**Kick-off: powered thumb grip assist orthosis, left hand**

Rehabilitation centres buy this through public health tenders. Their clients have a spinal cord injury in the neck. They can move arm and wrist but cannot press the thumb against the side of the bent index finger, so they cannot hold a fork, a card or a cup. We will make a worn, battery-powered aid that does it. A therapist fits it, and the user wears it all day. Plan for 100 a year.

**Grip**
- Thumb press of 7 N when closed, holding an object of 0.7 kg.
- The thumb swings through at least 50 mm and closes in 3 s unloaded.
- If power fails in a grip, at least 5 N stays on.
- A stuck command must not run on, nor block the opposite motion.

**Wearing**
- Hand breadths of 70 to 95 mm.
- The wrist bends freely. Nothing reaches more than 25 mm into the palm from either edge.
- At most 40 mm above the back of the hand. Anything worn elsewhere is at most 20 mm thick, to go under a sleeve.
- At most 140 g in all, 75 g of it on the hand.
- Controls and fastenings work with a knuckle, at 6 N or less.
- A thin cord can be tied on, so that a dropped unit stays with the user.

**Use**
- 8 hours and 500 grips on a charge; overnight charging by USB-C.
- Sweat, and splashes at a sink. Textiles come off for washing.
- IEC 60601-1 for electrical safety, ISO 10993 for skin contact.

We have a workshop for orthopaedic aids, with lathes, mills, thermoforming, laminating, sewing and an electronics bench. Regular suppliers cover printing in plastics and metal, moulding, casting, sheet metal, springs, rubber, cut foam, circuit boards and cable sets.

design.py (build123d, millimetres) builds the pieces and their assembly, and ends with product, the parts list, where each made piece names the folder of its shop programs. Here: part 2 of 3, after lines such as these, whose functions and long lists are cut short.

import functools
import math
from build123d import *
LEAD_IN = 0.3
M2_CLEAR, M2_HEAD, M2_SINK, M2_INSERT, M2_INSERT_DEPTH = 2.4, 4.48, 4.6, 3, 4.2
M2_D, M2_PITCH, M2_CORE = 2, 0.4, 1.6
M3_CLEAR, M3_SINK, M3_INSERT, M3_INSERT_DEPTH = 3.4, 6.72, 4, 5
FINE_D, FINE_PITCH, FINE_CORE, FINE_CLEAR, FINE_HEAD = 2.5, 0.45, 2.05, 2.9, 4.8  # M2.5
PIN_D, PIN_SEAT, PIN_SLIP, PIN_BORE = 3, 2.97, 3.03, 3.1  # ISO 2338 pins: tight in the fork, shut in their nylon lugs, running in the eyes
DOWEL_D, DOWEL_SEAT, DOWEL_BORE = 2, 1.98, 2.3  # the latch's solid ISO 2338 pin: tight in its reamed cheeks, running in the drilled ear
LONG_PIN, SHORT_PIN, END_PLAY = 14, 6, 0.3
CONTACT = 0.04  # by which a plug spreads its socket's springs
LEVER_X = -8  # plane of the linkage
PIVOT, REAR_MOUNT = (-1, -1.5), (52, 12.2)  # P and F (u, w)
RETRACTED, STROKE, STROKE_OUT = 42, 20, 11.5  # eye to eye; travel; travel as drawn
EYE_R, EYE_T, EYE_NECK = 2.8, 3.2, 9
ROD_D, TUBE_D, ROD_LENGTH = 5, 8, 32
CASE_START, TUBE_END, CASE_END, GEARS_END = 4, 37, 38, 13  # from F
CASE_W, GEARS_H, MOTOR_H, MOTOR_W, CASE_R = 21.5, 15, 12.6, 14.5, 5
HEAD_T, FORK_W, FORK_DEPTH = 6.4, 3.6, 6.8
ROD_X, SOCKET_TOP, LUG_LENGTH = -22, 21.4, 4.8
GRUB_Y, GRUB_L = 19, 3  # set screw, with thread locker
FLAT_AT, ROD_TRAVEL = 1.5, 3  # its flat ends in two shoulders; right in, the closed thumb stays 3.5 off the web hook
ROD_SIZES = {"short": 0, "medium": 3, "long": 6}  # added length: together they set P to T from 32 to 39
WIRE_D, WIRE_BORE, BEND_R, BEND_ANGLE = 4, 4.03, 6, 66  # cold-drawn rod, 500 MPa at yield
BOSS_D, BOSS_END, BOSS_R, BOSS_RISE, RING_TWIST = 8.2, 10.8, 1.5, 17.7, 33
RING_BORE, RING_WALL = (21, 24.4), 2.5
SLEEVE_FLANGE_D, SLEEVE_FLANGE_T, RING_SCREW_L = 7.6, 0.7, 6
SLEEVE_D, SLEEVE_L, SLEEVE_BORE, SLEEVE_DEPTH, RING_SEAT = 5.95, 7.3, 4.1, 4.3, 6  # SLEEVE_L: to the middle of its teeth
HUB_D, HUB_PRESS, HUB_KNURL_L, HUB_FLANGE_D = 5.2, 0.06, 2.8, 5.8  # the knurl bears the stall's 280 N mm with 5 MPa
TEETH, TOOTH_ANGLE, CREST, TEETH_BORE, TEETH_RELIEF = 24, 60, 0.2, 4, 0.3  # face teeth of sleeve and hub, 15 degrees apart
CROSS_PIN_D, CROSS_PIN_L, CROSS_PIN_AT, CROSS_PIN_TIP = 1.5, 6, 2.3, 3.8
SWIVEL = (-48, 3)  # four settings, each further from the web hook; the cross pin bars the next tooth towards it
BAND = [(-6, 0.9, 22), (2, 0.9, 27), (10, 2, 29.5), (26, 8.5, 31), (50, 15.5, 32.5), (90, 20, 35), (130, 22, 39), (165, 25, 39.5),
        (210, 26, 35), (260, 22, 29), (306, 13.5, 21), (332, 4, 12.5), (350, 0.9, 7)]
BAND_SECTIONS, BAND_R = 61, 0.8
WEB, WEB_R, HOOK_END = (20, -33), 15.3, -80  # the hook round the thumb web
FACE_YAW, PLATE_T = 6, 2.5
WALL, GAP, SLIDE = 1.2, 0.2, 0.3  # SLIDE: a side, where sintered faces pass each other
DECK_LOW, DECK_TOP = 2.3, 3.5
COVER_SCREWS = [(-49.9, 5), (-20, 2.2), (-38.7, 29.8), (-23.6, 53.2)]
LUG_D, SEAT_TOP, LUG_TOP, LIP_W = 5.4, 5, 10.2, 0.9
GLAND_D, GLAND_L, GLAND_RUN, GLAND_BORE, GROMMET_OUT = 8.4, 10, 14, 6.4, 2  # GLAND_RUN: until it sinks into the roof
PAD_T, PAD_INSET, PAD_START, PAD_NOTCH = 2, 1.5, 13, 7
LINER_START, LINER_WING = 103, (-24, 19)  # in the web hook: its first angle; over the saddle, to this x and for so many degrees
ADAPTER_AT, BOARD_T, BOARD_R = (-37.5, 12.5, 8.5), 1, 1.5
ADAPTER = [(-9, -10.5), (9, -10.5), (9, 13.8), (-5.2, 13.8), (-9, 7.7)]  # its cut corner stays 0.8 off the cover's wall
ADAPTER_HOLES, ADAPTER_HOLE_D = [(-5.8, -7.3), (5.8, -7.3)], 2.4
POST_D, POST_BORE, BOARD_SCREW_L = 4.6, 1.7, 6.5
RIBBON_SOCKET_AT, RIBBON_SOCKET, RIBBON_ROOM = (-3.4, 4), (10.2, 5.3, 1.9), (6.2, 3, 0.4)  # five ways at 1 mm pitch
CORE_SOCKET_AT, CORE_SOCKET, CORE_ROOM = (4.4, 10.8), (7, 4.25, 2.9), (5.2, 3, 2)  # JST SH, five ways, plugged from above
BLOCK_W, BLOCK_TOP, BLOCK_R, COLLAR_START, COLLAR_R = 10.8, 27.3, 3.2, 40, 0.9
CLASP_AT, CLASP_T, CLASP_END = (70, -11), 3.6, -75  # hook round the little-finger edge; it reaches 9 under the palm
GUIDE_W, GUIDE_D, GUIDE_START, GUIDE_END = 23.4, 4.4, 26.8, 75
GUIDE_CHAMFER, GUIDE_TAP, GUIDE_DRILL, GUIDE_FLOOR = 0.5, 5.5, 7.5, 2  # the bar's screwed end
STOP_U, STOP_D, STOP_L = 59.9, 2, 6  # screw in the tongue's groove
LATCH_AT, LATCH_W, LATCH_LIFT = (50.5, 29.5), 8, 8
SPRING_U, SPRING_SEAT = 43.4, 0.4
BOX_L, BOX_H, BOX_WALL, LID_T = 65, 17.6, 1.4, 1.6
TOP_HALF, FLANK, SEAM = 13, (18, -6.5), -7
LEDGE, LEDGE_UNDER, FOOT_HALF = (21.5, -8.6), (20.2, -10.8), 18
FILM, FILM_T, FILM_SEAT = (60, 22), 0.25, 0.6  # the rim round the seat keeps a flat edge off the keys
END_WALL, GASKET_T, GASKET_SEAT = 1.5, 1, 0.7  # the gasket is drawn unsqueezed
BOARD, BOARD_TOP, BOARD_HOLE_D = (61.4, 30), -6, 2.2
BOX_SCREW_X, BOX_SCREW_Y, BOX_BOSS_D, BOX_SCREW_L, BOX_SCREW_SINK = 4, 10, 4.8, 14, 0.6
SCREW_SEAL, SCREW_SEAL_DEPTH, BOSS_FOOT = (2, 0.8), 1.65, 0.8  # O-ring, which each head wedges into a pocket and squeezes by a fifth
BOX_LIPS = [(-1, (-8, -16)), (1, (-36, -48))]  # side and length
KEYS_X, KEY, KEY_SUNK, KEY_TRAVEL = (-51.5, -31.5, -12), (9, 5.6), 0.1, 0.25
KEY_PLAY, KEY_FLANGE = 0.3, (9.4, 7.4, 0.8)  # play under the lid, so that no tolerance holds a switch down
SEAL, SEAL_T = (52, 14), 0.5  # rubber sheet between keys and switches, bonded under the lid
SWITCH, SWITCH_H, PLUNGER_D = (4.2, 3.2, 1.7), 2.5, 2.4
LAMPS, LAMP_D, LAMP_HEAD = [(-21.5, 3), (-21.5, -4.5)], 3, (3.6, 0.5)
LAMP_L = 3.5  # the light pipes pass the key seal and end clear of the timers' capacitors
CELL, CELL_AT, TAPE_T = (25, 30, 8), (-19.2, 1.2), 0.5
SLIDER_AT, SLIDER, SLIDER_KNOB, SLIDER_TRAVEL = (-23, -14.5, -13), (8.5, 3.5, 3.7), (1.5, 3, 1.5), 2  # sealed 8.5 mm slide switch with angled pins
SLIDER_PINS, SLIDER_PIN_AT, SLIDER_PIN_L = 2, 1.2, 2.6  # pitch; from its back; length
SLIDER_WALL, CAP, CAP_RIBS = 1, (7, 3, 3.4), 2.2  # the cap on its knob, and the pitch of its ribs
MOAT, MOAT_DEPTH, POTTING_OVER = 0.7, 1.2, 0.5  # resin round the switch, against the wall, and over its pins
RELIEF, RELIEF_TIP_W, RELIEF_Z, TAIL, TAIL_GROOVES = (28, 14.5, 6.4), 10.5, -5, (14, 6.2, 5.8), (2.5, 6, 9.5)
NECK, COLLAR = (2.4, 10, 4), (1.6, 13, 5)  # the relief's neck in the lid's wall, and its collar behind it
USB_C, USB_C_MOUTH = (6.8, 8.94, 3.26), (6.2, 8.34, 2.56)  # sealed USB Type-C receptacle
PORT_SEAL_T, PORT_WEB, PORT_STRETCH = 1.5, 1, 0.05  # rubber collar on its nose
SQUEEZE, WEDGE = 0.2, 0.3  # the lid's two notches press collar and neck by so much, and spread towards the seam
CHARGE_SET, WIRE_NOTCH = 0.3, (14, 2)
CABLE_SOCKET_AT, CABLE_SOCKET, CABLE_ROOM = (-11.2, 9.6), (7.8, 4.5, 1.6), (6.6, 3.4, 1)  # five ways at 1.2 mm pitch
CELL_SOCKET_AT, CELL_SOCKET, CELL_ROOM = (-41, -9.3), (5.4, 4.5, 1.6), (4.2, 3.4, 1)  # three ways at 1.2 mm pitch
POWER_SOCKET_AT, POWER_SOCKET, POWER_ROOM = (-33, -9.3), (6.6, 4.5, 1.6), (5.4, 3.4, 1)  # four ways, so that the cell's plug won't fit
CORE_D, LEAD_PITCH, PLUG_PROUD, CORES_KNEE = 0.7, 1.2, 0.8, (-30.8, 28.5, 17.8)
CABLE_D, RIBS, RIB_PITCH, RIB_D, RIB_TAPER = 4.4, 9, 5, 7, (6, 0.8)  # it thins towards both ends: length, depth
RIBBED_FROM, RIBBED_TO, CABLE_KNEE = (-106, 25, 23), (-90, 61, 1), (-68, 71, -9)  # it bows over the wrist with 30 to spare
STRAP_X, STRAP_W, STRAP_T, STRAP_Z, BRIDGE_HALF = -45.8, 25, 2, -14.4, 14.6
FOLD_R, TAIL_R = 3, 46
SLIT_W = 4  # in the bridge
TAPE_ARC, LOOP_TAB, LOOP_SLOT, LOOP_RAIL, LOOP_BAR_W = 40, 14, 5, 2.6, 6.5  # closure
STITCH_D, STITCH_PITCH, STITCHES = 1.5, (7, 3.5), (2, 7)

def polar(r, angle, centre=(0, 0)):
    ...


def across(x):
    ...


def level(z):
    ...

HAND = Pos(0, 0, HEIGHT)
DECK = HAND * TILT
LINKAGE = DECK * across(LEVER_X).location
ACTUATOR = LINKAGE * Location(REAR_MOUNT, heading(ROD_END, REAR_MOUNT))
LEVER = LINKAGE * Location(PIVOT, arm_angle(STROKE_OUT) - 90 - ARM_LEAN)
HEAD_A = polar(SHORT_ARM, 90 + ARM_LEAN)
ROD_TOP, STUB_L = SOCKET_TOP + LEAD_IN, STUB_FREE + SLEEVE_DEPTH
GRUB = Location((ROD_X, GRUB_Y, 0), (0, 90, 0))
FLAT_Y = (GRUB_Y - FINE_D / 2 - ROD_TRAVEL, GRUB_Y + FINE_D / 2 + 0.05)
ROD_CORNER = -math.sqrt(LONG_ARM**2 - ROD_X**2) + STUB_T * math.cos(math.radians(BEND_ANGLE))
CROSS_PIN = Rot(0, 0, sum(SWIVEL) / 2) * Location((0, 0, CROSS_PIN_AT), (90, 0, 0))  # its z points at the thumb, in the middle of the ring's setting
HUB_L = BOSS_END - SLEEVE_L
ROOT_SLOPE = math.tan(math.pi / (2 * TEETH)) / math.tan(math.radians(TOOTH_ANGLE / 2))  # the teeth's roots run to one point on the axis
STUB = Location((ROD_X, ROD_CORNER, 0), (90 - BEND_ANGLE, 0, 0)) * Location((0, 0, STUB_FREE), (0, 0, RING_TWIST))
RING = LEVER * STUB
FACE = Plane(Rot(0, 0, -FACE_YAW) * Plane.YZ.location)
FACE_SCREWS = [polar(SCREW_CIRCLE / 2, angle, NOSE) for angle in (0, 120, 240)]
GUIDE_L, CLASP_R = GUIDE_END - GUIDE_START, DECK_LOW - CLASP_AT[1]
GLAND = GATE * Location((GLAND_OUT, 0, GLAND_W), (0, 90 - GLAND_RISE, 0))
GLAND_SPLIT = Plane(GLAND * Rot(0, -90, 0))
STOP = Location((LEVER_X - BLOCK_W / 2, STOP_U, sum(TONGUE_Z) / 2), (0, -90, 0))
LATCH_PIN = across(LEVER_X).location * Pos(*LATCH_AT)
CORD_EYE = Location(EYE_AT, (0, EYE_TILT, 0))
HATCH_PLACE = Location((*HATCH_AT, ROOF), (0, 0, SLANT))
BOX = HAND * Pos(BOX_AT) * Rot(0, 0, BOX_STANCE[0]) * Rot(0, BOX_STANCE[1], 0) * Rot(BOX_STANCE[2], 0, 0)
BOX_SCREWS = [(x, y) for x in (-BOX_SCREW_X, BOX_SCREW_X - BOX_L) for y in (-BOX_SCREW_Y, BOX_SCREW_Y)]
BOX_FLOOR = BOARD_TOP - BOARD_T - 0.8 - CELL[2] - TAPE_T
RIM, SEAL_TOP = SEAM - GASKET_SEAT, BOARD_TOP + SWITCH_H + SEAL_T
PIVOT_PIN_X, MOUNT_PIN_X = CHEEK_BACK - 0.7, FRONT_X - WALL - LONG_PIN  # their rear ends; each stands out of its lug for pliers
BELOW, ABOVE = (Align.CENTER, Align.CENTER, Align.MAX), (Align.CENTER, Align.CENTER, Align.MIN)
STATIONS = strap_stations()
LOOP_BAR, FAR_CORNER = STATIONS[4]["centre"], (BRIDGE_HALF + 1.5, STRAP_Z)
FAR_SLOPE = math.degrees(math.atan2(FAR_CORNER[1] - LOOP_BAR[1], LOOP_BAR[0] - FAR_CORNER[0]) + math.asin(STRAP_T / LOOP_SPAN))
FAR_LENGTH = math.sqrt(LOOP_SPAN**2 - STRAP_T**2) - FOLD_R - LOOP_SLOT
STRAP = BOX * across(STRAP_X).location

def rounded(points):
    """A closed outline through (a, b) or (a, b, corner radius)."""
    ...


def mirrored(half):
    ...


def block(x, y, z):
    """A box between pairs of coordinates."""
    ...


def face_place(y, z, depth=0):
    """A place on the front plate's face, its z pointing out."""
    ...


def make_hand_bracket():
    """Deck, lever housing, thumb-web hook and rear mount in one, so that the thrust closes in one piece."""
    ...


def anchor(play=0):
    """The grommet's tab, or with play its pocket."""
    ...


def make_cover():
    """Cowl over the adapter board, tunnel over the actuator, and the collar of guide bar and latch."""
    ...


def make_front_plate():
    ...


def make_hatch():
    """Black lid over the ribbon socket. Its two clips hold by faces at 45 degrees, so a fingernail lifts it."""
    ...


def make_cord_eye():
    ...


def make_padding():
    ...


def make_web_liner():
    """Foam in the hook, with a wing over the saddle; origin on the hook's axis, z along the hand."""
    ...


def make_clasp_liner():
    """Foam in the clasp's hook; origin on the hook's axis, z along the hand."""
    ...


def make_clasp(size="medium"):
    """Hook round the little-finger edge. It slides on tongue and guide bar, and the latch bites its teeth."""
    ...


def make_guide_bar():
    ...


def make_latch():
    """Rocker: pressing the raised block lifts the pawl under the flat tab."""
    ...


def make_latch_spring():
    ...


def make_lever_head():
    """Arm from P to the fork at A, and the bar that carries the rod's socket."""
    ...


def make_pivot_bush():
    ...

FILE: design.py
def make_lever_rod(size="short"):
    more = ROD_SIZES[size]
    with BuildPart() as p:
        with BuildLine(across(ROD_X)) as path:
            FilletPolyline((ROD_TOP + more, 0), (ROD_CORNER, 0), polar(STUB_L, 180 - BEND_ANGLE, (ROD_CORNER, 0)), radius=BEND_R)
        with BuildSketch(Plane((ROD_X, ROD_TOP + more, 0), z_dir=(0, 1, 0))):
            Circle(WIRE_D / 2)
        sweep(path=path.line)
        chamfer([e for f in p.faces().filter_by(GeomType.PLANE) for e in f.edges()], LEAD_IN)
        with Locations(STUB * CROSS_PIN):
            Cylinder(CROSS_PIN_D / 2, 2 * WIRE_D, mode=Mode.SUBTRACT)
        add(block((ROD_X + FLAT_AT, ROD_X + WIRE_D), [y + more for y in FLAT_Y], (-WIRE_D, WIRE_D)), mode=Mode.SUBTRACT)
    return p.part


def tooth_gap():
    """One groove between two face teeth, along x; z = 0 is the middle of their height."""
    with BuildPart() as p:
        for r in (TEETH_BORE / 2 - 0.5, RING_SEAT / 2 + 0.5):
            depth = r * ROOT_SLOPE
            half = (depth + 2 * CREST) * math.tan(math.radians(TOOTH_ANGLE / 2))
            with BuildSketch(across(r)):
                Polygon((0, -depth), (half, 2 * CREST), (-half, 2 * CREST), align=None)
        loft(ruled=True)
    return p.part


def make_ring_sleeve():
    """Journal, bonded and pinned on the rod's end. The ring's hub is screwed into its face teeth, so no nylon lies in the clamp."""
    with BuildPart() as p:
        Cylinder(SLEEVE_D / 2, SLEEVE_L + CREST, align=ABOVE)
        chamfer(p.edges().filter_by(GeomType.CIRCLE).sort_by(Axis.Z)[-1], CREST)
        Cylinder(SLEEVE_FLANGE_D / 2, SLEEVE_FLANGE_T, align=ABOVE)
        Hole(M2_D / 2)
        with Locations(Rot(180, 0, 0)):
            CounterSinkHole(SLEEVE_BORE / 2, SLEEVE_BORE / 2 + LEAD_IN, SLEEVE_DEPTH, 90)
        with Locations(CROSS_PIN):
            Cylinder(CROSS_PIN_D / 2, 2 * SLEEVE_D, mode=Mode.SUBTRACT)
        with Locations((0, 0, SLEEVE_L - TEETH_RELIEF)):
            Cylinder(TEETH_BORE / 2, 1, align=ABOVE, mode=Mode.SUBTRACT)
        gap = tooth_gap()
        with Locations((0, 0, SLEEVE_L)), PolarLocations(0, TEETH):
            add(gap, mode=Mode.SUBTRACT)
    return p.part


def make_ring_hub():
    """Knurled insert with the screw's seat and the mating teeth; origin on its outer face. It is melted into the ring on a toothed mandrel, which clocks it."""
    with BuildPart() as p:
        Cylinder(HUB_D / 2, HUB_KNURL_L, align=ABOVE)
        with Locations((0, 0, HUB_KNURL_L)):
            Cylinder(HUB_FLANGE_D / 2, HUB_L + CREST - HUB_KNURL_L, align=ABOVE)
        with Locations(Rot(180, 0, 0)):
            CounterSinkHole(M2_CLEAR / 2, M2_HEAD / 2, HUB_L, 90)
        with Locations((0, 0, HUB_L - TEETH_RELIEF)):
            Cylinder(TEETH_BORE / 2, 1, align=ABOVE, mode=Mode.SUBTRACT)
        gap = tooth_gap()
        with Locations((0, 0, HUB_L)), PolarLocations(0, TEETH):
            add(gap, mode=Mode.SUBTRACT)
    return p.part


def band_edges(angle):
    """Rear and front edge of the band, on a smooth curve through the listed stations."""
    k = max(i for i in range(len(BAND) - 1) if BAND[i][0] <= angle + 1e-9)
    a, b, before, after = BAND[k], BAND[k + 1], BAND[max(k - 1, 0)], BAND[min(k + 2, len(BAND) - 1)]
    step = b[0] - a[0]
    t = (angle - a[0]) / step
    return [(1 + 2 * t) * (1 - t) ** 2 * a[i] + t * t * (3 - 2 * t) * b[i]
            + step * t * (1 - t) * ((1 - t) * (b[i] - before[i]) / (b[0] - before[0]) - t * (after[i] - a[i]) / (after[0] - a[0])) for i in (1, 2)]


def band_section(angle):
    """The plane across the band at that angle, and the band's width in it."""
    half_x, half_y = (RING_BORE[0] + RING_WALL) / 2, (RING_BORE[1] + RING_WALL) / 2
    rear, front = band_edges(angle)
    sin, cos = math.sin(math.radians(angle)), math.cos(math.radians(angle))
    return Plane((-half_x * sin, half_y * cos - BOSS_RISE, (rear + front) / 2), x_dir=(0, 0, 1), z_dir=(half_x * cos, half_y * sin, 0)), front - rear


def band_lip():
    """It rounds the band's free end towards the skin."""
    plane, width = band_section(BAND[0][0])
    with BuildPart() as p:
        with BuildSketch(plane):
            RectangleRounded(width, RING_WALL, BAND_R)
        extrude(amount=BAND_R + 0.1)
        fillet(p.faces().sort_by(Axis(plane.origin, plane.z_dir))[-1].edges(), BAND_R - 0.1)
    return p.part


def make_thumb_ring():
    """A band that winds from the first phalanx over the nail's root, so that the end joint can't bend back."""
    with BuildPart() as p:
        for k in range(BAND_SECTIONS):
            plane, width = band_section(BAND[0][0] + (BAND[-1][0] - BAND[0][0]) * k / (BAND_SECTIONS - 1))
            with BuildSketch(plane):
                RectangleRounded(width, RING_WALL, BAND_R)
        loft()
        add(band_lip())
        add(ring_boss())
        Cylinder(RING_SEAT / 2, BOSS_END - HUB_KNURL_L, align=ABOVE, mode=Mode.SUBTRACT)
        Cylinder((HUB_D - HUB_PRESS) / 2, BOSS_END, align=ABOVE, mode=Mode.SUBTRACT)
        with Locations(Location((0, 0, SLEEVE_FLANGE_T + GAP), (180, 0, 0))):
            CounterSinkHole(RING_SEAT / 2, RING_SEAT / 2 + LEAD_IN, 1, 90)
        # keyway for the cross pin, which ends the ring's setting
        with BuildSketch():
            half = (SWIVEL[1] - SWIVEL[0]) / 2
            flanks = [(polar(CROSS_PIN_D / 2, side * (half + 90) - 90), side * half - 90) for side in (-1, 1)]
            add(rounded([flanks[0][0], polar(BOSS_D, flanks[0][1], flanks[0][0]), polar(BOSS_D, flanks[1][1], flanks[1][0]), flanks[1][0]]))
            Circle(CROSS_PIN_TIP + SLIDE, mode=Mode.INTERSECT)
        extrude(amount=CROSS_PIN_AT + CROSS_PIN_D / 2 + SLIDE, mode=Mode.SUBTRACT)
    return p.part


def ring_boss():
    foot = BOSS_RISE - RING_BORE[1] / 2 - 0.3
    with BuildPart() as p:
        with BuildSketch(level(SLEEVE_FLANGE_T + GAP)) as s:
            Circle(BOSS_D / 2)
            Rectangle(BOSS_D, foot, align=(Align.CENTER, Align.MAX))
            fillet(s.vertices().group_by(Axis.Y)[0], BOSS_R)
        extrude(amount=BOSS_END - SLEEVE_FLANGE_T - GAP)
        fillet(p.faces().sort_by(Axis.Z)[-1].edges(), BAND_R)
        fillet(p.faces().sort_by(Axis.Z)[0].edges(), LEAD_IN)
    return p.part


def adapter_outline():
    return rounded([(*corner, BOARD_R) for corner in ADAPTER])


def make_adapter_board():
    with BuildPart() as p:
        extrude(adapter_outline(), BOARD_T)
        with Locations(ADAPTER_HOLES):
            Hole(ADAPTER_HOLE_D / 2)
    return p.part


# ---------------------------------------------------------------- controller
def arch(half, top, radius):
    """A notch in the lid's end wall, or what fills it, in y and z: round above, and spreading to the seam."""
    return rounded(mirrored([(half, top, radius), (half + WEDGE, SEAM)]))


def port_arch(more=0):
    web = PORT_WEB + more
    return arch(USB_C[1] / 2 + web, BOARD_TOP + USB_C[2] + web, USB_C[2] / 2 + web)


def neck_arch(more=0):
    return arch(NECK[1] / 2 + more, RELIEF_Z + NECK[2] / 2 + more, 1 + more)


def make_controller_lid():
    lean = BOX_WALL * math.hypot(1, (FLANK[0] - TOP_HALF) / FLANK[1])
    spread = (FLANK[0] - TOP_HALF) / -FLANK[1]
    with BuildPart() as p:
        with BuildSketch(across(0)):
            add(rounded(mirrored([(TOP_HALF, 0, 1.5), FLANK, (FLANK[0], SEAM)])))
        extrude(amount=-BOX_L)
        fillet([e for f in p.faces().filter_by(Axis.X) for e in f.edges() if (e @ 0.5).Z > FLANK[1]], 0.5)
        with BuildSketch(across(-END_WALL)):
            add(rounded(mirrored([(TOP_HALF + LID_T * spread - lean, -LID_T), (FLANK[0] - lean, FLANK[1]), (FLANK[0] - lean, SEAM)])))
        extrude(amount=2 * END_WALL - BOX_L, mode=Mode.SUBTRACT)
        add(block((GAP - NECK[0], -END_WALL), (-COLLAR[1] / 2, COLLAR[1] / 2), (SEAM, -LID_T)))
        with Locations([(x, y, BOARD_TOP) for x, y in BOX_SCREWS]):
            Cylinder(BOX_BOSS_D / 2 + 0.3, -BOARD_TOP - 1, align=ABOVE)
            Cylinder(M2_INSERT / 2, M2_INSERT_DEPTH, align=ABOVE, mode=Mode.SUBTRACT)
        # the film's seat, the land of the seal, and the wells of keys and lamps
        with BuildSketch():
            with Locations((-BOX_L / 2, 0)):
                RectangleRounded(FILM[0] + 0.5, FILM[1] + 0.5, 2.2)
        extrude(amount=-FILM_SEAT, mode=Mode.SUBTRACT)
        with BuildSketch(level(SEAL_TOP)):
            add(Face(seal_outline().outer_wire()))
        extrude(amount=-LID_T - SEAL_TOP)
        for top, (length, width) in ((0, KEY), (-LID_T, KEY_FLANGE[:2])):
            with BuildSketch(level(top)):
                with Locations([(x, 0) for x in KEYS_X]):
                    SlotOverall(length + 2 * SLIDE, width + 2 * SLIDE)
            extrude(amount=SEAL_TOP - top, mode=Mode.SUBTRACT)
        with Locations(LAMPS):
            Cylinder(LAMP_D / 2 - 0.05, -SEAL_TOP, align=BELOW, mode=Mode.SUBTRACT)
        # notches that close on the neck of the cable's relief and on the charging socket's collar
        for x, outline in ((0, neck_arch()), (-BOX_L, port_arch())):
            with BuildSketch(across(x)):
                add(outline)
            extrude(amount=NECK[0], both=True, mode=Mode.SUBTRACT)
    return p.part


def moat():
    """The channel round the power switch, where it meets the wall; origin as the switch's."""
    half = SLIDER[0] / 2 + GAP + MOAT
    return block((-half, half), (-SLIDER[1], MOAT_DEPTH - SLIDER[1]), (-SLIDER[2] / 2 - MOAT, SLIDER[2] / 2 + GAP))


def make_controller_base():
    channel, roof, bridge = STRAP_W + 1, STRAP_Z + STRAP_T / 2 + 0.4, STRAP_Z - STRAP_T / 2
    with BuildPart() as p:
        with BuildSketch(across(0)):
            add(rounded(mirrored([(FLANK[0] + 0.3, SEAM), (*LEDGE, 0.8), (LEDGE[0], LEDGE[1] - 1.4, 0.6), LEDGE_UNDER, (FOOT_HALF, -BOX_H, 2)])))
        extrude(amount=-BOX_L)
        add(block((0, -BOX_L), (-FLANK[0] - 0.3, FLANK[0] + 0.3), (RIM, SEAM)), mode=Mode.SUBTRACT)
        with BuildSketch(across(-END_WALL)):
            add(rounded(mirrored([(FLANK[0] - BOX_WALL, SEAM), (FLANK[0] - BOX_WALL, RIM - 1), (LEDGE_UNDER[0] - BOX_WALL, LEDGE_UNDER[1], 1), (FOOT_HALF - 1.1, BOX_FLOOR, 1)])))
        extrude(amount=2 * END_WALL - BOX_L, mode=Mode.SUBTRACT)
        with Locations([(x, y, BOX_FLOOR) for x, y in BOX_SCREWS]):
            Cone(BOX_BOSS_D / 2 + BOSS_FOOT, BOX_BOSS_D / 2, 3 * BOSS_FOOT, align=ABOVE)
        # way for the strap, over a bridge; the sewn strap slips edgewise through its slit, and comes off for washing
        with BuildSketch(across(STRAP_X)):
            add(rounded(mirrored([(LEDGE_UNDER[0] - 1, roof + WALL), (FOOT_HALF - 0.8, BOX_FLOOR - 0.3)])))
        extrude(amount=channel / 2 + 0.9, both=True)
        with BuildSketch(across(STRAP_X)):
            add(rounded(mirrored([(LEDGE[0], roof), (LEDGE[0], -BOX_H)])))
            add(rounded(mirrored([(BRIDGE_HALF + 1.6, bridge, 2), (BRIDGE_HALF + 1.6, -BOX_H)])), mode=Mode.SUBTRACT)
        extrude(amount=channel / 2, both=True, mode=Mode.SUBTRACT)
        with BuildSketch(Plane.XZ):
            with Locations((STRAP_X, (bridge - BOX_H) / 2)):
                lip = bridge + BOX_H
                Rectangle(SLIT_W + lip, lip)
                with GridLocations(SLIT_W + lip, 0, 2, 1):
                    Circle(lip / 2, mode=Mode.SUBTRACT)
        extrude(amount=LEDGE[0], both=True, mode=Mode.SUBTRACT)
        # the screws' bosses, each tied to its end wall
        with Locations([(x, y, SEAM) for x, y in BOX_SCREWS]):
            Cylinder(BOX_BOSS_D / 2, SEAM - BOX_FLOOR, align=BELOW)
        for x, y in BOX_SCREWS:
            add(block((x, x + math.copysign(BOX_SCREW_X - 1, x + BOX_L / 2)), (y - END_WALL, y + END_WALL), (BOX_FLOOR, RIM)))
        with Locations([Location((x, y, BOX_SCREW_SINK - BOX_H), (180, 0, 0)) for x, y in BOX_SCREWS]):
            CounterSinkHole(M2_CLEAR / 2, M2_SINK / 2, BOX_H, 90)
            Cylinder(SCREW_SEAL[0] / 2 + SCREW_SEAL[1], SCREW_SEAL_DEPTH, align=BELOW, mode=Mode.SUBTRACT)
        # rib under the keys, and the lips that carry the board and locate the lid
        add(block((STRAP_X + channel / 2, STRAP_X + channel / 2 + 0.9), (-4, 12), (roof, SEAM)))
        for side, span in BOX_LIPS:
            add(block(span, (side * (BOARD[1] / 2 + 0.25), side * (FLANK[0] - 1.95)), (SEAM, SEAM + 0.7)))
            add(block(span, (side * (BOARD[1] / 2 - 0.8), side * (FLANK[0] - 1.95)), (RIM, SEAM)))
            add(block(span, (side * (BOARD[1] / 2 - 0.8), side * (FLANK[0] - 1)), (RIM - 1, RIM)))
        # cradle that takes the power switch from inside, its pins up; the slot for its knob, and the flat for its cap
        x, y, z = SLIDER_AT
        half, front, top = SLIDER[0] / 2 + GAP, y - SLIDER[1], z + SLIDER[2] / 2
        outside = half + MOAT + SLIDER_WALL
        with BuildSketch(across(x)):
            skin, ledge = front - SLIDER_WALL, LEDGE[1] - 1
            add(rounded([(y, -BOX_H), (y, top), (front, top), (front, ledge), (skin, ledge), (skin, -BOX_H, 2.4)]))
        extrude(amount=outside, both=True)
        add(block((x - half, x + half), (y, front), (top - SLIDER[2], top + GAP)), mode=Mode.SUBTRACT)
        add(Pos(SLIDER_AT) * moat(), mode=Mode.SUBTRACT)
        for size, start in ((SLIDER_KNOB, front), (CAP, front - SLIDER_WALL)):
            with Locations((x, start, z)):
                Box(size[0] + SLIDER_TRAVEL + 2 * SLIDE, CAP[1], size[2] + 2 * GAP, align=(Align.CENTER, Align.MAX, Align.CENTER), mode=Mode.SUBTRACT)
    return p.part


def gasket_outline():
    with BuildSketch() as s:
        with Locations((-BOX_L / 2, 0)):
            RectangleRounded(BOX_L, 2 * FLANK[0], 0.5)
            RectangleRounded(BOX_L - 2 * END_WALL, 2 * (FLANK[0] - END_WALL), 0.5, mode=Mode.SUBTRACT)
    return s.face()


def make_gasket():
    with BuildPart() as p:
        extrude(gasket_outline(), GASKET_T)
    return p.part


def port_seal_outline():
    with BuildSketch() as s:
        add(port_arch(SQUEEZE))
        with Locations((0, BOARD_TOP + USB_C[2] / 2)):
            RectangleRounded(USB_C[1] - 2 * PORT_STRETCH, USB_C[2] - 2 * PORT_STRETCH, 1.55 - PORT_STRETCH, mode=Mode.SUBTRACT)
    return s.face()


def make_port_seal():
    """Collar on the charging socket's nose, drawn unsqueezed. The lid closes on three sides of it, and the gasket on the fourth."""
    with BuildPart() as p:
        extrude(port_seal_outline(), PORT_SEAL_T, dir=(0, 0, 1))
    return p.part


def make_power_slider():
    """Ribbed cap, which a knuckle or the edge of a hand can push; origin on the wall, z pointing out."""
    with BuildPart() as p:
        with BuildSketch(level(GAP)):
            RectangleRounded(CAP[0], CAP[2], 0.8)
        extrude(amount=CAP[1])
        with Locations(level(GAP + CAP[1]).location):
            with GridLocations(CAP_RIBS, 0, 2, 1):
                Cylinder(0.5, CAP[2], rotation=(90, 0, 0), mode=Mode.SUBTRACT)
        Box(SLIDER_KNOB[0] + 0.1, SLIDER_KNOB[2] + 0.1, SLIDER_KNOB[1] - SLIDER_WALL, align=ABOVE, mode=Mode.SUBTRACT)
    return p.part


def seal_outline():
    with BuildSketch() as s:
        with Locations((KEYS_X[1], 0)):
            RectangleRounded(*SEAL, 2)
        with Locations(LAMPS):
            Circle(LAMP_D / 2, mode=Mode.SUBTRACT)
    return s.face()


def make_key_seal():
    with BuildPart() as p:
        extrude(seal_outline(), SEAL_T)
    return p.part


def film_outline():
    with BuildSketch() as s:
        with Locations((-BOX_L / 2, 0)):
            RectangleRounded(*FILM, 2)
        with Locations([(x, 0) for x in KEYS_X]):
            SlotOverall(KEY[0] + 0.8, KEY[1] + 0.8, mode=Mode.SUBTRACT)
        with Locations(LAMPS):
            Circle(LAMP_HEAD[0] / 2 + GAP, mode=Mode.SUBTRACT)
    return s.face()


def make_keypad_film():
    with BuildPart() as p:
        extrude(film_outline(), FILM_T)
    return p.part


def make_key():
    """Shut in between the lid and the seal, through which its pip presses the switch."""
    flange = -LID_T - KEY_PLAY
    with BuildPart() as p:
        with BuildSketch(level(-KEY_SUNK)):
            SlotOverall(*KEY)
        extrude(amount=flange + KEY_SUNK)
        fillet(p.faces().sort_by(Axis.Z)[-1].edges(), 0.3)
        with BuildSketch(level(flange)):
            SlotOverall(*KEY_FLANGE[:2])
        extrude(amount=-KEY_FLANGE[2])
        with Locations((0, 0, SEAL_TOP)):
            Cylinder(PLUNGER_D / 2, flange - SEAL_TOP, align=ABOVE)
    return p.part


def board_outline():
    """Notches pass the leads and the cable's relief; the charging socket's nose stands out over the far end."""
    with BuildSketch() as s:
        with Locations((-BOX_L / 2, 0)):
            RectangleRounded(*BOARD, BOARD_R)
        with Locations(((CELL_SOCKET_AT[0] + POWER_SOCKET_AT[0]) / 2, -BOARD[1] / 2)):
            RectangleRounded(WIRE_NOTCH[0], 2 * WIRE_NOTCH[1], 1, mode=Mode.SUBTRACT)
        RectangleRounded(2 * (NECK[0] + COLLAR[0] + SLIDE), COLLAR[1] + 1, 1, mode=Mode.SUBTRACT)
    return s.face()


def make_controller_board():
    with BuildPart() as p:
        extrude(board_outline(), BOARD_T)
        with Locations(BOX_SCREWS):
            Hole(BOARD_HOLE_D / 2)
    return p.part


def tape_outline():
    with BuildSketch() as s:
        RectangleRounded(CELL[0] - 6, CELL[1] - 4, 2)
    return s.face()


def make_cell_tape():
    with BuildPart() as p:
        extrude(tape_outline(), TAPE_T)
    return p.part


def make_strap():
    """Sewn to the loop at one end; the other goes round the forearm and back through the loop."""
    with BuildPart() as p:
        with BuildSketch():
            with BuildLine() as path:
                FilletPolyline(polar(FAR_LENGTH, -FAR_SLOPE, FAR_CORNER), FAR_CORNER, STATIONS[0]["start"], radius=FOLD_R)
                for station, following in zip(STATIONS, STATIONS[1:] + [None]):
                    ThreePointArc(station["start"], station["middle"], station["end"])
                    if following:
                        Line(station["end"], following["start"])
            trace(path.wire(), STRAP_T)
        extrude(amount=STRAP_W / 2, both=True)
    return p.part


def make_strap_loop():
    """A tab that is sewn on through its holes, a slot that passes strap and hook tape, and an oval bar."""
    thick, reach = 2 * FOLD_R - STRAP_T, FOLD_R + LOOP_SLOT + LOOP_TAB
    pull = STATIONS[5]["heading"] + FAR_SLOPE
    with BuildSketch() as bar:
        with Locations(polar((LOOP_BAR_W - thick) / 2, pull)):
            SlotOverall(LOOP_BAR_W, thick, rotation=pull)
    with BuildPart() as p:
        with BuildSketch():
            add(bar.sketch)
            Rectangle(reach, STRAP_T, align=(Align.MAX, Align.CENTER))
        extrude(amount=STRAP_W / 2 + 0.5 + LOOP_RAIL, both=True)
        fillet(p.faces().sort_by(Axis.X)[0].edges().filter_by(Axis.Y), 4)
        with BuildSketch():
            Rectangle(thick / 2 + LOOP_SLOT, STRAP_T, align=(Align.MAX, Align.CENTER))
            add(bar.sketch, mode=Mode.SUBTRACT)
        extrude(amount=STRAP_W / 2 + 0.5, both=True, mode=Mode.SUBTRACT)
        with Locations(Plane.XZ.location * Pos(LOOP_TAB / 2 - reach, 0)):
            with GridLocations(*STITCH_PITCH, *STITCHES):
                Cylinder(STITCH_D / 2, STRAP_T, mode=Mode.SUBTRACT)
    return p.part


def closure_tape(inner):
    with BuildPart() as p:
        with BuildSketch(Plane.XZ):
            with Locations((inner + STRAP_T / 2, 0)):
                Rectangle(STRAP_T, STRAP_W)
        revolve(revolution_arc=TAPE_ARC)
    return p.part


def make_hook_tape():
    return closure_tape(TAIL_R + 1.5 * STRAP_T)


def make_loop_tape():
    return closure_tape(TAIL_R + STRAP_T / 2)


# ---------------------------------------------------------------- bought parts
def tube(outer, inner, length):
    with BuildPart() as p:
        Cylinder(outer / 2, length, align=ABOVE)
        Hole(inner / 2)
    return p.part


def make_actuator_case():
    """Origin on F; the rod leaves along -x, and the motor lies beside the screw, towards the wrist."""
    motor = TUBE_D / 2 - CASE_W + MOTOR_W / 2
    with BuildPart() as p:
        with BuildSketch(across(-CASE_START)):
            Circle(TUBE_D / 2)
            Rectangle(TUBE_D - 1, -motor, align=(Align.CENTER, Align.MAX))
        extrude(amount=CASE_START - TUBE_END)
        for height, end in ((GEARS_H, GEARS_END), (MOTOR_H, CASE_END)):
            with BuildSketch(across(-CASE_START)):
                with Locations((0, motor)):
                    RectangleRounded(height, MOTOR_W, CASE_R)
            extrude(amount=CASE_START - end)
        with BuildSketch():
            Circle(EYE_R)
            Rectangle(CASE_START, 2 * EYE_R, align=(Align.MAX, Align.CENTER))
            Circle(PIN_BORE / 2, mode=Mode.SUBTRACT)
        extrude(amount=EYE_T / 2, both=True)
        with BuildSketch(across(-TUBE_END)):
            Circle(ROD_D / 2 + 0.04)
        extrude(amount=ROD_LENGTH + TUBE_END - RETRACTED + 0.3, mode=Mode.SUBTRACT)
    return p.part


def make_actuator_rod():
    """Origin on A."""
    with BuildPart() as p:
        with BuildSketch(across(EYE_NECK)):
            Circle(ROD_D / 2)
        extrude(amount=ROD_LENGTH - EYE_NECK)
        with BuildSketch(across(0)):
            Circle(ROD_D / 2)
            Rectangle(ROD_D, EYE_T, mode=Mode.INTERSECT)
        extrude(amount=EYE_NECK)
        Cylinder(EYE_R, EYE_T)
        Hole(PIN_BORE / 2)
    return p.part


def countersunk(d, length, head, socket):
    """ISO 10642."""
    with BuildPart() as p:
        with BuildSketch(Plane.XZ):
            Polygon((0, 0), (0, -length), (d * 0.4, -length), (d / 2, d * 0.1 - length), (d / 2, (d - head) / 2), (head / 2, 0), align=None)
        revolve()
        with BuildSketch():
            RegularPolygon(socket / 2, 6, major_radius=False)
        extrude(amount=-0.44 * d, mode=Mode.SUBTRACT)
    return p.part


def cap_screw(d, length, head, socket):
    """ISO 4762."""
    with BuildPart() as p:
        Cylinder(head / 2, d, align=ABOVE)
        Cylinder(d / 2, length, align=BELOW)
        with BuildSketch(level(d)):
            RegularPolygon(socket / 2, 6, major_radius=False)
        extrude(amount=-d / 2, mode=Mode.SUBTRACT)
    return p.part


def make_board_screw():
    """Pan-head tapping screw 2.2."""
    with BuildPart() as p:
        with BuildSketch(Plane.XZ):
            Polygon((0, -BOARD_SCREW_L), (0.2, -BOARD_SCREW_L), (1.1, 1.76 - BOARD_SCREW_L), (1.1, 0), (2.1, 0), (2.1, 1.06), (1.4, 1.83), (0, 1.83), align=None)
        revolve()
        with BuildSketch(level(1.83)):
            Rectangle(2.2, 0.5)
            Rectangle(0.5, 2.2)
        extrude(amount=-0.9, mode=Mode.SUBTRACT)
    return p.part


def make_set_screw():
    """ISO 4026 M2.5x3."""
    with BuildPart() as p:
        Cylinder(FINE_D / 2, GRUB_L, align=BELOW)
        chamfer(p.edges().filter_by(GeomType.CIRCLE).sort_by(Axis.Z)[0], 0.3)
        with BuildSketch():
            RegularPolygon(0.65, 6, major_radius=False)
        extrude(amount=-1.2, mode=Mode.SUBTRACT)
    return p.part


def insert(d):
    """Brass heat-set insert, 3 long."""
    with BuildPart() as p:
        Cylinder((d + 1) / 2, 3, align=BELOW)
        Hole(d / 2)
    return p.part


def dowel(d, length):
    """ISO 2338."""
    with BuildPart() as p:
        Cylinder(d / 2, length, align=ABOVE)
        chamfer(p.edges().filter_by(GeomType.CIRCLE), d / 10)
    return p.part


def o_ring(bore, cord):
    with BuildPart() as p:
        Torus((bore + cord) / 2, cord / 2)
    return p.part

def make_cable_grommet():
    """Moulded on the cable's sheath; built on the deck."""
    with BuildPart() as p:
        add(anchor().split(GLAND_SPLIT, Keep.BOTTOM))
        with Locations(GLAND * Pos(0, 0, GROMMET_OUT)):
            Cylinder(GLAND_BORE / 2, GLAND_L + GROMMET_OUT, align=BELOW)
            Hole(CABLE_D / 2)
        fillet(p.faces().sort_by(Axis(GLAND.position, Plane(GLAND).z_dir))[-1].outer_wire().edges(), 0.7)
    return p.part


def make_ribbed_sleeve():
    with BuildPart() as p:
        with BuildSketch(Plane.XZ):
            with Locations((CABLE_D / 2, 0)):
                Rectangle((RIB_D - CABLE_D) / 2 - 0.6, RIBS * RIB_PITCH, align=(Align.MIN, Align.MIN))
            with Locations([(RIB_D / 2 - 0.6, (k + 0.5) * RIB_PITCH) for k in range(RIBS)]):
                RectangleRounded(1.2, RIB_PITCH - 1.2, 0.55)
            for end, inward in ((0, 1), (RIBS * RIB_PITCH, -1)):
                taper = [(RIB_D / 2 - RIB_TAPER[1], end), (RIB_D / 2, end + inward * RIB_TAPER[0]), (RIB_D, end)]
                add(rounded(taper), mode=Mode.SUBTRACT)
        revolve()
    return p.part


def make_cable_relief():
    """Moulded on the cable's sheath. Lid and gasket squeeze its neck and trap it, so neither water nor pull reaches the cores."""
    with BuildPart() as p:
        for x, d in ((RELIEF[0], TAIL[1]), (RELIEF[0] + TAIL[0], TAIL[2])):
            with BuildSketch(across(x)):
                Circle(d / 2)
        loft()
        with Locations([across(RELIEF[0] + x).location for x in TAIL_GROOVES]):
            Torus(TAIL[1] / 2 + 0.1, 0.6, mode=Mode.SUBTRACT)
        for x, width in ((0, RELIEF[1]), (RELIEF[0], RELIEF_TIP_W)):
            with BuildSketch(across(x)):
                RectangleRounded(width, RELIEF[2], 2)
        loft()
        with BuildSketch(across(0)):
            add(Pos(0, -RELIEF_Z) * neck_arch(SQUEEZE))
        extrude(amount=-NECK[0])
        with BuildSketch(across(-NECK[0])):
            RectangleRounded(*COLLAR[1:], 1)
        extrude(amount=-COLLAR[0])
    return p.part


def make_charging_socket():
    """It stands on z = 0, with its mouth at x = 0."""
    mouth = Plane((0, 0, USB_C[2] / 2), x_dir=(0, 1, 0), z_dir=(1, 0, 0))
    with BuildPart() as p:
        for size, radius, mode in ((USB_C, 1.55, Mode.ADD), (USB_C_MOUTH, 1.25, Mode.SUBTRACT)):
            with BuildSketch(mouth):
                RectangleRounded(*size[1:], radius)
            extrude(amount=-size[0], mode=mode)
        add(block((-USB_C_MOUTH[0], -1.5), (-3.35, 3.35), (USB_C[2] / 2 - 0.35, USB_C[2] / 2 + 0.35)))
    return p.part


def header(length, width, height, room):
    """A board socket whose plug or ribbon comes in from -y; room: its length, depth and height."""
    with BuildPart() as p:
        Box(length, width, height, align=ABOVE)
        with Locations((0, -width / 2, height / 2)):
            Box(*room, align=(Align.CENTER, Align.MIN, Align.CENTER), mode=Mode.SUBTRACT)
    return p.part


def lead_plug(room):
    """The keyed plug in such a socket; origin in the middle of the socket's mouth."""
    with BuildPart() as p:
        with Locations((0, -PLUG_PROUD, 0)):
            Box(room[0] + CONTACT, room[1] + PLUG_PROUD, room[2] + CONTACT, align=(Align.CENTER, Align.MIN, Align.CENTER))
    return p.part


def make_key_switch():
    with BuildPart() as p:
        Box(*SWITCH, align=ABOVE)
        with Locations((0, 0, SWITCH[2] - 0.8)):
            Cylinder(PLUNGER_D / 2 + 0.05, 0.8, align=ABOVE, mode=Mode.SUBTRACT)
    return p.part


def make_key_plunger():
    with BuildPart() as p:
        with Locations((0, 0, SWITCH_H)):
            Cylinder(PLUNGER_D / 2, SWITCH_H - SWITCH[2] + 0.8 - KEY_TRAVEL, align=BELOW)
    return p.part


def make_light_pipe():
    with BuildPart() as p:
        Cylinder(LAMP_D / 2, LAMP_L, align=BELOW)
        Cylinder(LAMP_HEAD[0] / 2, LAMP_HEAD[1], align=ABOVE)
        fillet(p.edges().sort_by(Axis.Z)[-1], 0.3)
    return p.part


def make_cell():
    with BuildPart() as p:
        Box(*CELL, align=ABOVE)
        fillet(p.edges().filter_by(Axis.Y), 3)
    return p.part


def make_power_switch():
    with BuildPart() as p:
        Box(*SLIDER, align=(Align.CENTER, Align.MAX, Align.CENTER))
        with Locations((0, -SLIDER[1], 0)):
            Box(SLIDER_KNOB[0] + SLIDER_TRAVEL, 1.5, SLIDER_KNOB[2] + 0.1, align=(Align.CENTER, Align.MIN, Align.CENTER), mode=Mode.SUBTRACT)
        with Locations([(k * SLIDER_PINS, -SLIDER_PIN_AT, SLIDER[2] / 2) for k in (-1, 0, 1)]):
            Box(0.5, 0.3, SLIDER_PIN_L, align=ABOVE)
    return p.part


def make_switch_potting():
    """Resin that fills the moat and covers the pins, so that the knob's slot ends at the sealed switch."""
    top, half = SLIDER[2] / 2, SLIDER[0] / 2 + GAP + MOAT
    crown, front = top + SLIDER_PIN_L + POTTING_OVER, -SLIDER_PIN_AT - 0.8
    with BuildPart() as p:
        add(moat())
        with BuildSketch(across(0)):
            add(rounded([(0, top), (0, crown, 0.5), (front, crown, 0.5), (front, top + 2.3), (-SLIDER[1], top + 0.9), (-SLIDER[1], top)]))
        extrude(amount=half, both=True)
        add(make_power_switch(), mode=Mode.SUBTRACT)
        Box(*SLIDER, align=(Align.CENTER, Align.MAX, Align.CENTER), mode=Mode.SUBTRACT)
    return p.part


def make_power_knob():
    with BuildPart() as p:
        with Locations((0, 1.45 - SLIDER[1], 0)):
            Box(SLIDER_KNOB[0], SLIDER_KNOB[1] + 1.45, SLIDER_KNOB[2], align=(Align.CENTER, Align.MAX, Align.CENTER))
        chamfer(p.faces().sort_by(Axis.Y)[0].edges(), 0.2)
    return p.part


if __name__ == "__main__":
    along_u = Rot(-90, 0, 0)
    adapter = DECK * Pos(ADAPTER_AT) * Pos(0, 0, BOARD_T)
    ribbon_socket = adapter * Location(RIBBON_SOCKET_AT, 90)
    core_socket = adapter * Location((*CORE_SOCKET_AT, CORE_SOCKET[1] / 2), (-90, 0, 0)) * Pos(0, 0, -CORE_SOCKET[2] / 2)
    board = BOX * Pos(0, 0, BOARD_TOP)
    cell_socket, power_socket, cable_socket = (board * Pos(*place) for place in (CELL_SOCKET_AT, POWER_SOCKET_AT, CABLE_SOCKET_AT))
    mouth = lambda socket, size: socket * Pos(0, -size[1] / 2, size[2] / 2)
    relief, gland, knob = BOX * Pos(0, 0, RELIEF_Z), DECK * GLAND, BOX * Pos(SLIDER_AT) * Pos(-SLIDER_TRAVEL / 2, 0, 0)
    ribbed = HAND * Plane(RIBBED_FROM, z_dir=Vector(RIBBED_TO) - Vector(RIBBED_FROM)).location
    tapes = STRAP * Location(STATIONS[3]["centre"], STATIONS[4]["heading"] - 90 - TAPE_ARC - 4)
    upside_down, sunk = Rot(180, 0, 0), (M2_SINK - M2_HEAD) / 2
    face_screw, small_insert, long_pin, key = countersunk(3, 6, M3_SINK, 2), insert(2), dowel(PIN_D, LONG_PIN), make_key()
    face_insert, cover_screw, box_screw = insert(3), countersunk(2, 6, M2_HEAD, 1.3), countersunk(2, BOX_SCREW_L, M2_HEAD, 1.3)
    bush, board_screw, pipe = make_pivot_bush(), make_board_screw(), make_light_pipe()
    key_switch, plunger, screw_seal = make_key_switch(), make_key_plunger(), o_ring(*SCREW_SEAL)
    assembly = Compound(children=[
        DECK * make_hand_bracket(),  # Hand bracket-1
        DECK * make_cover(),  # Cover-1
        HAND * make_front_plate(),  # Front plate-1
        *[HAND * face_place(y, z) * face_screw for y, z in FACE_SCREWS],  # Face screw
        *[HAND * face_place(y, z, PLATE_T) * face_insert for y, z in FACE_SCREWS],  # Face insert
        *[DECK * Pos(x, u, DECK_LOW + sunk) * upside_down * cover_screw for x, u in COVER_SCREWS],  # Cover screw
        *[DECK * Pos(x, u, SEAT_TOP) * upside_down * small_insert for x, u in COVER_SCREWS],  # Cover insert
        DECK * HATCH_PLACE * make_hatch(),  # Hatch-1
        HAND * CORD_EYE * make_cord_eye(),  # Cord eye-1
        DECK * Pos(0, 0, DECK_LOW - PAD_T) * make_padding(),  # Padding-1
        HAND * across(0).location * Location(WEB, LINER_START) * make_web_liner(),  # Web liner-1
        ACTUATOR * make_actuator_case(),  # Actuator case-1
        ACTUATOR * Pos(-RETRACTED - STROKE_OUT, 0, 0) * make_actuator_rod(),  # Actuator rod-1
        DECK * across(PIVOT_PIN_X).location * Pos(*PIVOT) * long_pin,  # Pivot pin-1
        DECK * across(MOUNT_PIN_X).location * Pos(*REAR_MOUNT) * long_pin,  # Pivot pin-2
        LEVER * make_lever_head(),  # Lever head-1
        *[LEVER * Rot(turn, 0, 0) * Pos(0, 0, HEAD_T / 2) * bush for turn in (0, 180)],  # Pivot bush
        LEVER * Pos(*HEAD_A, -SHORT_PIN / 2) * dowel(PIN_D, SHORT_PIN),  # Fork pin-1
        LEVER * GRUB * Pos(0, 0, FLAT_AT + GRUB_L) * make_set_screw(),  # Set screw-1
        LEVER * make_lever_rod(),  # Lever rod-1
        RING * make_ring_sleeve(),  # Ring sleeve-1
        RING * CROSS_PIN * Pos(0, 0, CROSS_PIN_TIP - CROSS_PIN_L) * tube(CROSS_PIN_D, 0.8, CROSS_PIN_L),  # Ring pin-1
        RING * make_thumb_ring(),  # Thumb ring-1
        RING * Location((0, 0, BOSS_END), (180, 0, 180 / TEETH)) * make_ring_hub(),  # Ring hub-1
        RING * Pos(0, 0, BOSS_END) * countersunk(M2_D, RING_SCREW_L, M2_HEAD, 1.3),  # Ring screw-1
        DECK * make_clasp(),  # Clasp-1
        LINKAGE * Pos(*CLASP_AT) * make_clasp_liner(),  # Clasp liner-1
        DECK * Pos(LEVER_X, GUIDE_START, GUIDE_W) * along_u * make_guide_bar(),  # Guide bar-1
        DECK * Pos(LEVER_X, GUIDE_END + GUIDE_FLOOR, GUIDE_W) * along_u * cap_screw(FINE_D, 6, 4.5, 2),  # Guide screw-1
        DECK * STOP * small_insert,  # Stop insert-1
        DECK * STOP * cap_screw(STOP_D, STOP_L, 3.8, 1.5),  # Stop screw-1
        DECK * make_latch(),  # Latch-1
        DECK * LATCH_PIN * Pos(0, 0, -LATCH_W / 2) * dowel(DOWEL_D, LATCH_W),  # Latch pin-1
        DECK * Pos(LEVER_X, SPRING_U, BLOCK_TOP - SPRING_SEAT) * make_latch_spring(),  # Latch spring-1
        DECK * Pos(ADAPTER_AT) * make_adapter_board(),  # Adapter board-1
        *[adapter * Pos(*hole) * board_screw for hole in ADAPTER_HOLES],  # Board screw
        ribbon_socket * header(*RIBBON_SOCKET, RIBBON_ROOM),  # Ribbon socket-1
        core_socket * header(*CORE_SOCKET, CORE_ROOM),  # Core socket-1
        mouth(core_socket, CORE_SOCKET) * lead_plug(CORE_ROOM),  # Core plug-1
        DECK * make_cable_grommet(),  # Cable grommet-1
        ribbed * make_ribbed_sleeve(),  # Ribbed sleeve-1
        relief * make_cable_relief(),  # Cable relief-1
        mouth(cable_socket, CABLE_SOCKET) * lead_plug(CABLE_ROOM),  # Cable plug-1
        BOX * make_controller_base(),  # Controller base-1
        BOX * make_controller_lid(),  # Controller lid-1
        BOX * Pos(0, 0, RIM) * make_gasket(),  # Gasket-1
        *[BOX * Pos(x, y, BOX_SCREW_SINK - BOX_H + sunk) * upside_down * box_screw for x, y in BOX_SCREWS],  # Box screw
        *[BOX * Pos(x, y, BOX_SCREW_SINK - BOX_H + SCREW_SEAL_DEPTH - 0.4 * SCREW_SEAL[1]) * screw_seal for x, y in BOX_SCREWS],  # Screw seal
        *[BOX * Pos(x, y, BOARD_TOP) * upside_down * small_insert for x, y in BOX_SCREWS],  # Box insert
        BOX * Pos(0, 0, -FILM_SEAT) * make_keypad_film(),  # Keypad film-1
        *[BOX * Pos(x, 0, 0) * key for x in KEYS_X[:2]],  # Key
        BOX * Pos(KEYS_X[2], 0, 0) * key,  # Mode key-1
        BOX * Pos(0, 0, SEAL_TOP - SEAL_T) * make_key_seal(),  # Key seal-1
        BOX * Pos(*LAMPS[0], -FILM_SEAT) * pipe,  # Ready lamp-1
        BOX * Pos(*LAMPS[1], -FILM_SEAT) * pipe,  # Charge lamp-1
        board * Pos(0, 0, -BOARD_T) * make_controller_board(),  # Controller board-1
        *[board * Pos(x, 0, 0) * key_switch for x in KEYS_X],  # Key switch
        *[board * Pos(x, 0, 0) * plunger for x in KEYS_X],  # Key plunger
        cable_socket * header(*CABLE_SOCKET, CABLE_ROOM),  # Cable socket-1
        board * Location((CHARGE_SET - BOX_L, 0), 180) * make_charging_socket(),  # Charging socket-1
        BOX * across(-BOX_L).location * make_port_seal(),  # Port seal-1
        cell_socket * header(*CELL_SOCKET, CELL_ROOM),  # Cell socket-1
        mouth(cell_socket, CELL_SOCKET) * lead_plug(CELL_ROOM),  # Cell plug-1
        power_socket * header(*POWER_SOCKET, POWER_ROOM),  # Power socket-1
        mouth(power_socket, POWER_SOCKET) * lead_plug(POWER_ROOM),  # Power plug-1
        BOX * Pos(*CELL_AT, BOX_FLOOR) * make_cell_tape(),  # Cell tape-1
        BOX * Pos(*CELL_AT, BOX_FLOOR + TAPE_T) * make_cell(),  # Cell-1
        BOX * Pos(SLIDER_AT) * make_power_switch(),  # Power switch-1
        BOX * Pos(SLIDER_AT) * make_switch_potting(),  # Switch potting-1
        knob * make_power_knob(),  # Power knob-1
        knob * Location((0, -SLIDER[1] - SLIDER_WALL, 0), (90, 0, 0)) * make_power_slider(),  # Power slider-1
        STRAP * make_strap(),  # Strap-1
        STRAP * Location(LOOP_BAR, -FAR_SLOPE) * make_strap_loop(),  # Strap loop-1
        tapes * make_hook_tape(),  # Hook tape-1
        tapes * make_loop_tape(),  # Loop tape-1
    ])

    at = lambda place, *point: list((place * Pos(*point or (0, 0, 0))).position)
    way = lambda place, *direction: list((place * Pos(*direction)).position - place.position)
    many = lambda name, count: [f"{name}-{k + 1}" for k in range(count)]
    sintered = lambda folder, finish: {"folder": folder, "material": "PA12", "finish": finish}
    GREY, MID_GREY, LIGHT_GREY, BLACK = "#55585a plastic", "#77797b plastic", "#94989b plastic", "#161616 plastic"
    ACTUATOR_NAME = "micro linear actuator 6 V 0.55 A, 20 mm stroke, 40 N, 100:1 gears and lead screw, with potentiometer"
    SWITCH_NAME = "sealed right-angle changeover slide switch IP67, 30 V 0.3 A, break before make, with detent"
    ALONG, UP, BOX_UP = [1, 0, 0], way(DECK, 0, 0, 1), way(BOX, 0, 0, 1)
    DOWN, BOX_DOWN, OUTWARD, FACE_OUT = way(DECK, 0, 0, -1), way(BOX, 0, 0, -1), way(DECK, 0, 1, 0), list(FACE.z_dir)
    KEYS = ["Key-1", "Key-2", "Mode key-1"]
    KEY_NAMES = ["open key", "close key", "mode key"]
    plastic = lambda name, grams, finish: {"bought": name, "grams": grams, "material": "PA6", "finish": finish}

    def lead(colour, start, rise, socket, size, offset):
        """A wire from inside the base, up through the board's notch, into its plug."""
        end = mouth(socket, size) * Pos(offset, -PLUG_PROUD, 0)
        x = (BOX.inverse() * end).position.X
        return {"d": CORE_D, "finish": f"{colour} rubber", "through": [["frame", at(BOX, *start), way(BOX, -1, 0, rise)],
                ["frame", at(BOX, x, -BOARD[1] / 2 - 0.3, SEAM - 1.3), BOX_UP], ["frame", at(end), way(BOX, 0, 1, 0)]]}

    def hand_core(k, colour):
        """One of the hand cable's five cores, from the end of its sheath to the plug on the adapter board."""
        return {"d": CORE_D, "finish": f"{colour} rubber", "through": [
            ["frame", at(gland, 0.5 * (k % 2), 0.7 * (2 - k), -GLAND_L), way(gland, 0, 0, -1)],
            ["frame", at(DECK * Pos(CORES_KNEE), 0.8 * (k - 2), 0, 0), way(DECK, -0.4, -1, 0)],
            ["frame", at(mouth(core_socket, CORE_SOCKET), k - 2, -PLUG_PROUD, 0), way(core_socket, 0, 1, 0)]]}

    def box_core(k, colour):
        """The same core in the controller, from the relief to its plug."""
        return {"d": CORE_D, "finish": f"{colour} rubber", "through": [
            ["frame", at(relief, -NECK[0] - COLLAR[0], 0.75 * (k - 2), 0), way(BOX, -1, 0, 0)],
            ["frame", at(relief, 0.55 * (k - 2) - 8.2, 0.55 * (k - 2) + 2.8, 0), way(BOX, -1, 0.9, 0)],
            ["frame", at(mouth(cable_socket, CABLE_SOCKET), LEAD_PITCH * (k - 2), -PLUG_PROUD, 0), way(BOX, 0, 1, 0)]]}

    product = {
        "name": "T-GRIP powered thumb orthosis",
        "yearly": 100,
        "pieces": {
            "Hand bracket": sintered("hand_bracket", GREY),
            "Cover": sintered("cover", "#64686b plastic"),
            "Front plate": sintered("front_plate", GREY),
            "Hatch": sintered("hatch", BLACK),
            "Clasp": sintered("clasp", MID_GREY),
            "Latch": sintered("latch", MID_GREY),
            "Thumb ring": sintered("thumb_ring", LIGHT_GREY),
            "Controller base": sintered("controller_base", BLACK),
            "Controller lid": sintered("controller_lid", BLACK),
            "Key": sintered("key", "white plastic"),
            "Mode key": sintered("key", "#5a5a5e plastic"),
            "Power slider": sintered("power_slider", "#3c3c40 plastic"),
            "Strap loop": sintered("strap_loop", BLACK),
            "Lever head": {"folder": "lever_head", "material": "aluminium 6061-T6", "finish": "aluminium"},
            "Guide bar": {"folder": "guide_bar", "material": "aluminium 6061-T6", "finish": "aluminium",
                          "threads": [{"male": False, "d": FINE_D, "pitch": FINE_PITCH, "from": [0, 0, GUIDE_L], "to": [0, 0, GUIDE_L - GUIDE_TAP]}]},
            "Lever rod": {"folder": "lever_rod", "material": "stainless steel 304", "finish": "blackened steel"},
            "Cord eye": {"folder": "cord_eye", "material": "stainless steel 304", "finish": "blackened steel"},
            "Ring sleeve": {"folder": "ring_sleeve", "material": "stainless steel 303", "finish": "stainless steel",
                            "threads": [{"male": False, "d": M2_D, "pitch": M2_PITCH, "from": [0, 0, SLEEVE_L - TEETH_RELIEF], "to": [0, 0, SLEEVE_DEPTH]}]},
            "Ring hub": {"folder": "ring_hub", "material": "brass C360", "finish": "brass"},
            "Pivot bush": {"folder": "pivot_bush", "material": "acetal (POM)", "finish": "black plastic"},
            "Latch spring": {"folder": "latch_spring", "material": "stainless steel 304", "finish": "stainless steel"},
            "Padding": {"folder": "padding", "material": "foam", "finish": "#2a2a2a foam"},
            "Web liner": {"folder": "web_liner", "material": "foam", "finish": "#2a2a2a foam"},
            "Clasp liner": {"folder": "clasp_liner", "material": "foam", "finish": "#2a2a2a foam"},
            "Gasket": {"folder": "gasket", "material": "foam", "finish": "#161616 foam"},
            "Cell tape": {"folder": "cell_tape", "material": "foam", "finish": "white foam"},
            "Keypad film": {"folder": "keypad_film", "material": "PET", "finish": "#38383b plastic"},
            "Key seal": {"folder": "key_seal", "material": "rubber EPDM", "finish": "black rubber"},
            "Port seal": {"folder": "port_seal", "material": "rubber EPDM", "finish": "black rubber"},
            "Strap": {"folder": "strap", "material": "fabric", "finish": "#141414 fabric"},
            "Controller board": {"folder": "controller_board", "material": "FR4", "finish": "green plastic"},
            "Adapter board": {"folder": "adapter_board", "material": "FR4", "finish": "green plastic"},
            "Actuator case": plastic(ACTUATOR_NAME, 13.5, "black plastic"),
            "Actuator rod": plastic(ACTUATOR_NAME, 1.5, "black plastic"),
            "Face screw": {"bought": "ISO10642 M3x6", "finish": "stainless steel"},
            "Face insert": {"bought": "INSERT M3x3"},
            "Cover screw": {"bought": "ISO10642 M2x6", "finish": "stainless steel"},
            "Cover insert": {"bought": "INSERT M2x3"},
            "Box screw": {"bought": f"ISO10642 M2x{BOX_SCREW_L}", "finish": "stainless steel"},
            "Screw seal": {"bought": "ORING {}x{}".format(*SCREW_SEAL), "material": "rubber EPDM", "finish": "black rubber"},
            "Box insert": {"bought": "INSERT M2x3"},
            "Board screw": {"bought": f"TAPPING 2.2x{BOARD_SCREW_L}"},
            "Guide screw": {"bought": "ISO4762 M2.5x6", "finish": "stainless steel"},  # set with thread locker
            "Ring screw": {"bought": f"ISO10642 M2x{RING_SCREW_L}", "finish": "stainless steel"},  # set with thread locker
            "Stop screw": {"bought": f"ISO4762 M2x{STOP_L}", "finish": "stainless steel"},
            "Stop insert": {"bought": "INSERT M2x3"},
            "Set screw": {"bought": "ISO4026 M2.5x3", "finish": "stainless steel"},
            "Pivot pin": {"bought": f"ISO2338 3x{LONG_PIN}", "finish": "stainless steel"},
            "Fork pin": {"bought": f"ISO2338 3x{SHORT_PIN}", "finish": "stainless steel"},
            "Latch pin": {"bought": f"ISO2338 2x{LATCH_W}", "finish": "stainless steel"},
            "Ring pin": {"bought": f"spring pin ISO 8752 1.5x{CROSS_PIN_L}", "material": "stainless steel 304", "finish": "stainless steel", "grams": 0.06},
            "Cable grommet": {"bought": "strain relief with anchor tab, moulded on the 4.4 mm cable", "material": "rubber", "finish": "black rubber", "grams": 0.3},
            "Ribbed sleeve": {"bought": "ribbed bend-guard sleeve for 4.4 mm cable", "material": "rubber", "finish": "black rubber", "grams": 1},
            "Cable relief": {"bought": "flat strain relief with collar, moulded on the 4.4 mm cable", "material": "rubber", "finish": "#1c1c1c rubber", "grams": 3.5},
            "Cable socket": plastic("wire-to-board header, five ways at 1.2 mm, 2 A", 0.08, "#e6dcc0 plastic"),
            "Cable plug": plastic("wire-to-board plug, five ways at 1.2 mm, 2 A", 0.05, "black plastic"),
            "Charging socket": {"bought": "sealed USB-C receptacle IP67, 5 V 3 A", "material": "stainless steel 304", "finish": "stainless steel", "grams": 0.5},
            "Ribbon socket": plastic("FFC connector, five ways at 1 mm, 1 A", 0.15, "#e6dcc0 plastic"),
            "Core socket": plastic("JST SH top-entry header, five ways, 1 A", 0.1, "#e6dcc0 plastic"),
            "Core plug": plastic("JST SH plug, five ways, 1 A", 0.05, "white plastic"),
            "Cell socket": plastic("wire-to-board header, three ways at 1.2 mm, 3 A", 0.05, "#e6dcc0 plastic"),
            "Cell plug": plastic("wire-to-board plug, three ways at 1.2 mm, 3 A", 0.03, "black plastic"),
            "Power socket": plastic("wire-to-board header, four ways at 1.2 mm, 2 A", 0.06, "#e6dcc0 plastic"),
            "Power plug": plastic("wire-to-board plug, four ways at 1.2 mm, 2 A", 0.04, "black plastic"),
            "Key switch": plastic("tactile switch 4.2 x 3.2, 2.6 N, with return dome", 0.05, "stainless steel"),
            "Key plunger": plastic("tactile switch 4.2 x 3.2, 2.6 N, with return dome", 0.01, "black plastic"),
            "Power switch": plastic(SWITCH_NAME, 0.4, "#2b2b2e plastic"),
            "Power knob": plastic(SWITCH_NAME, 0.05, "#55555a plastic"),
            "Switch potting": {"bought": "epoxy potting resin, non-sagging", "material": "resin", "finish": "black plastic", "grams": 0.15},
            "Ready lamp": {"bought": f"light pipe {LAMP_D} x {LAMP_L} with crush ribs, green", "material": "PC", "finish": "#5cf0a8 plastic", "grams": 0.04},
            "Charge lamp": {"bought": f"light pipe {LAMP_D} x {LAMP_L} with crush ribs, clear", "material": "PC", "finish": "clear", "grams": 0.04},
            "Cell": {"bought": "lithium polymer cell 802528, 3.7 V 550 mAh, 30 long with its protection circuit and thermistor", "material": "aluminium", "finish": "aluminium", "grams": 11},
            "Hook tape": {"bought": "hook tape 25 mm", "material": "fabric", "finish": "#141414 fabric", "grams": 0.4},
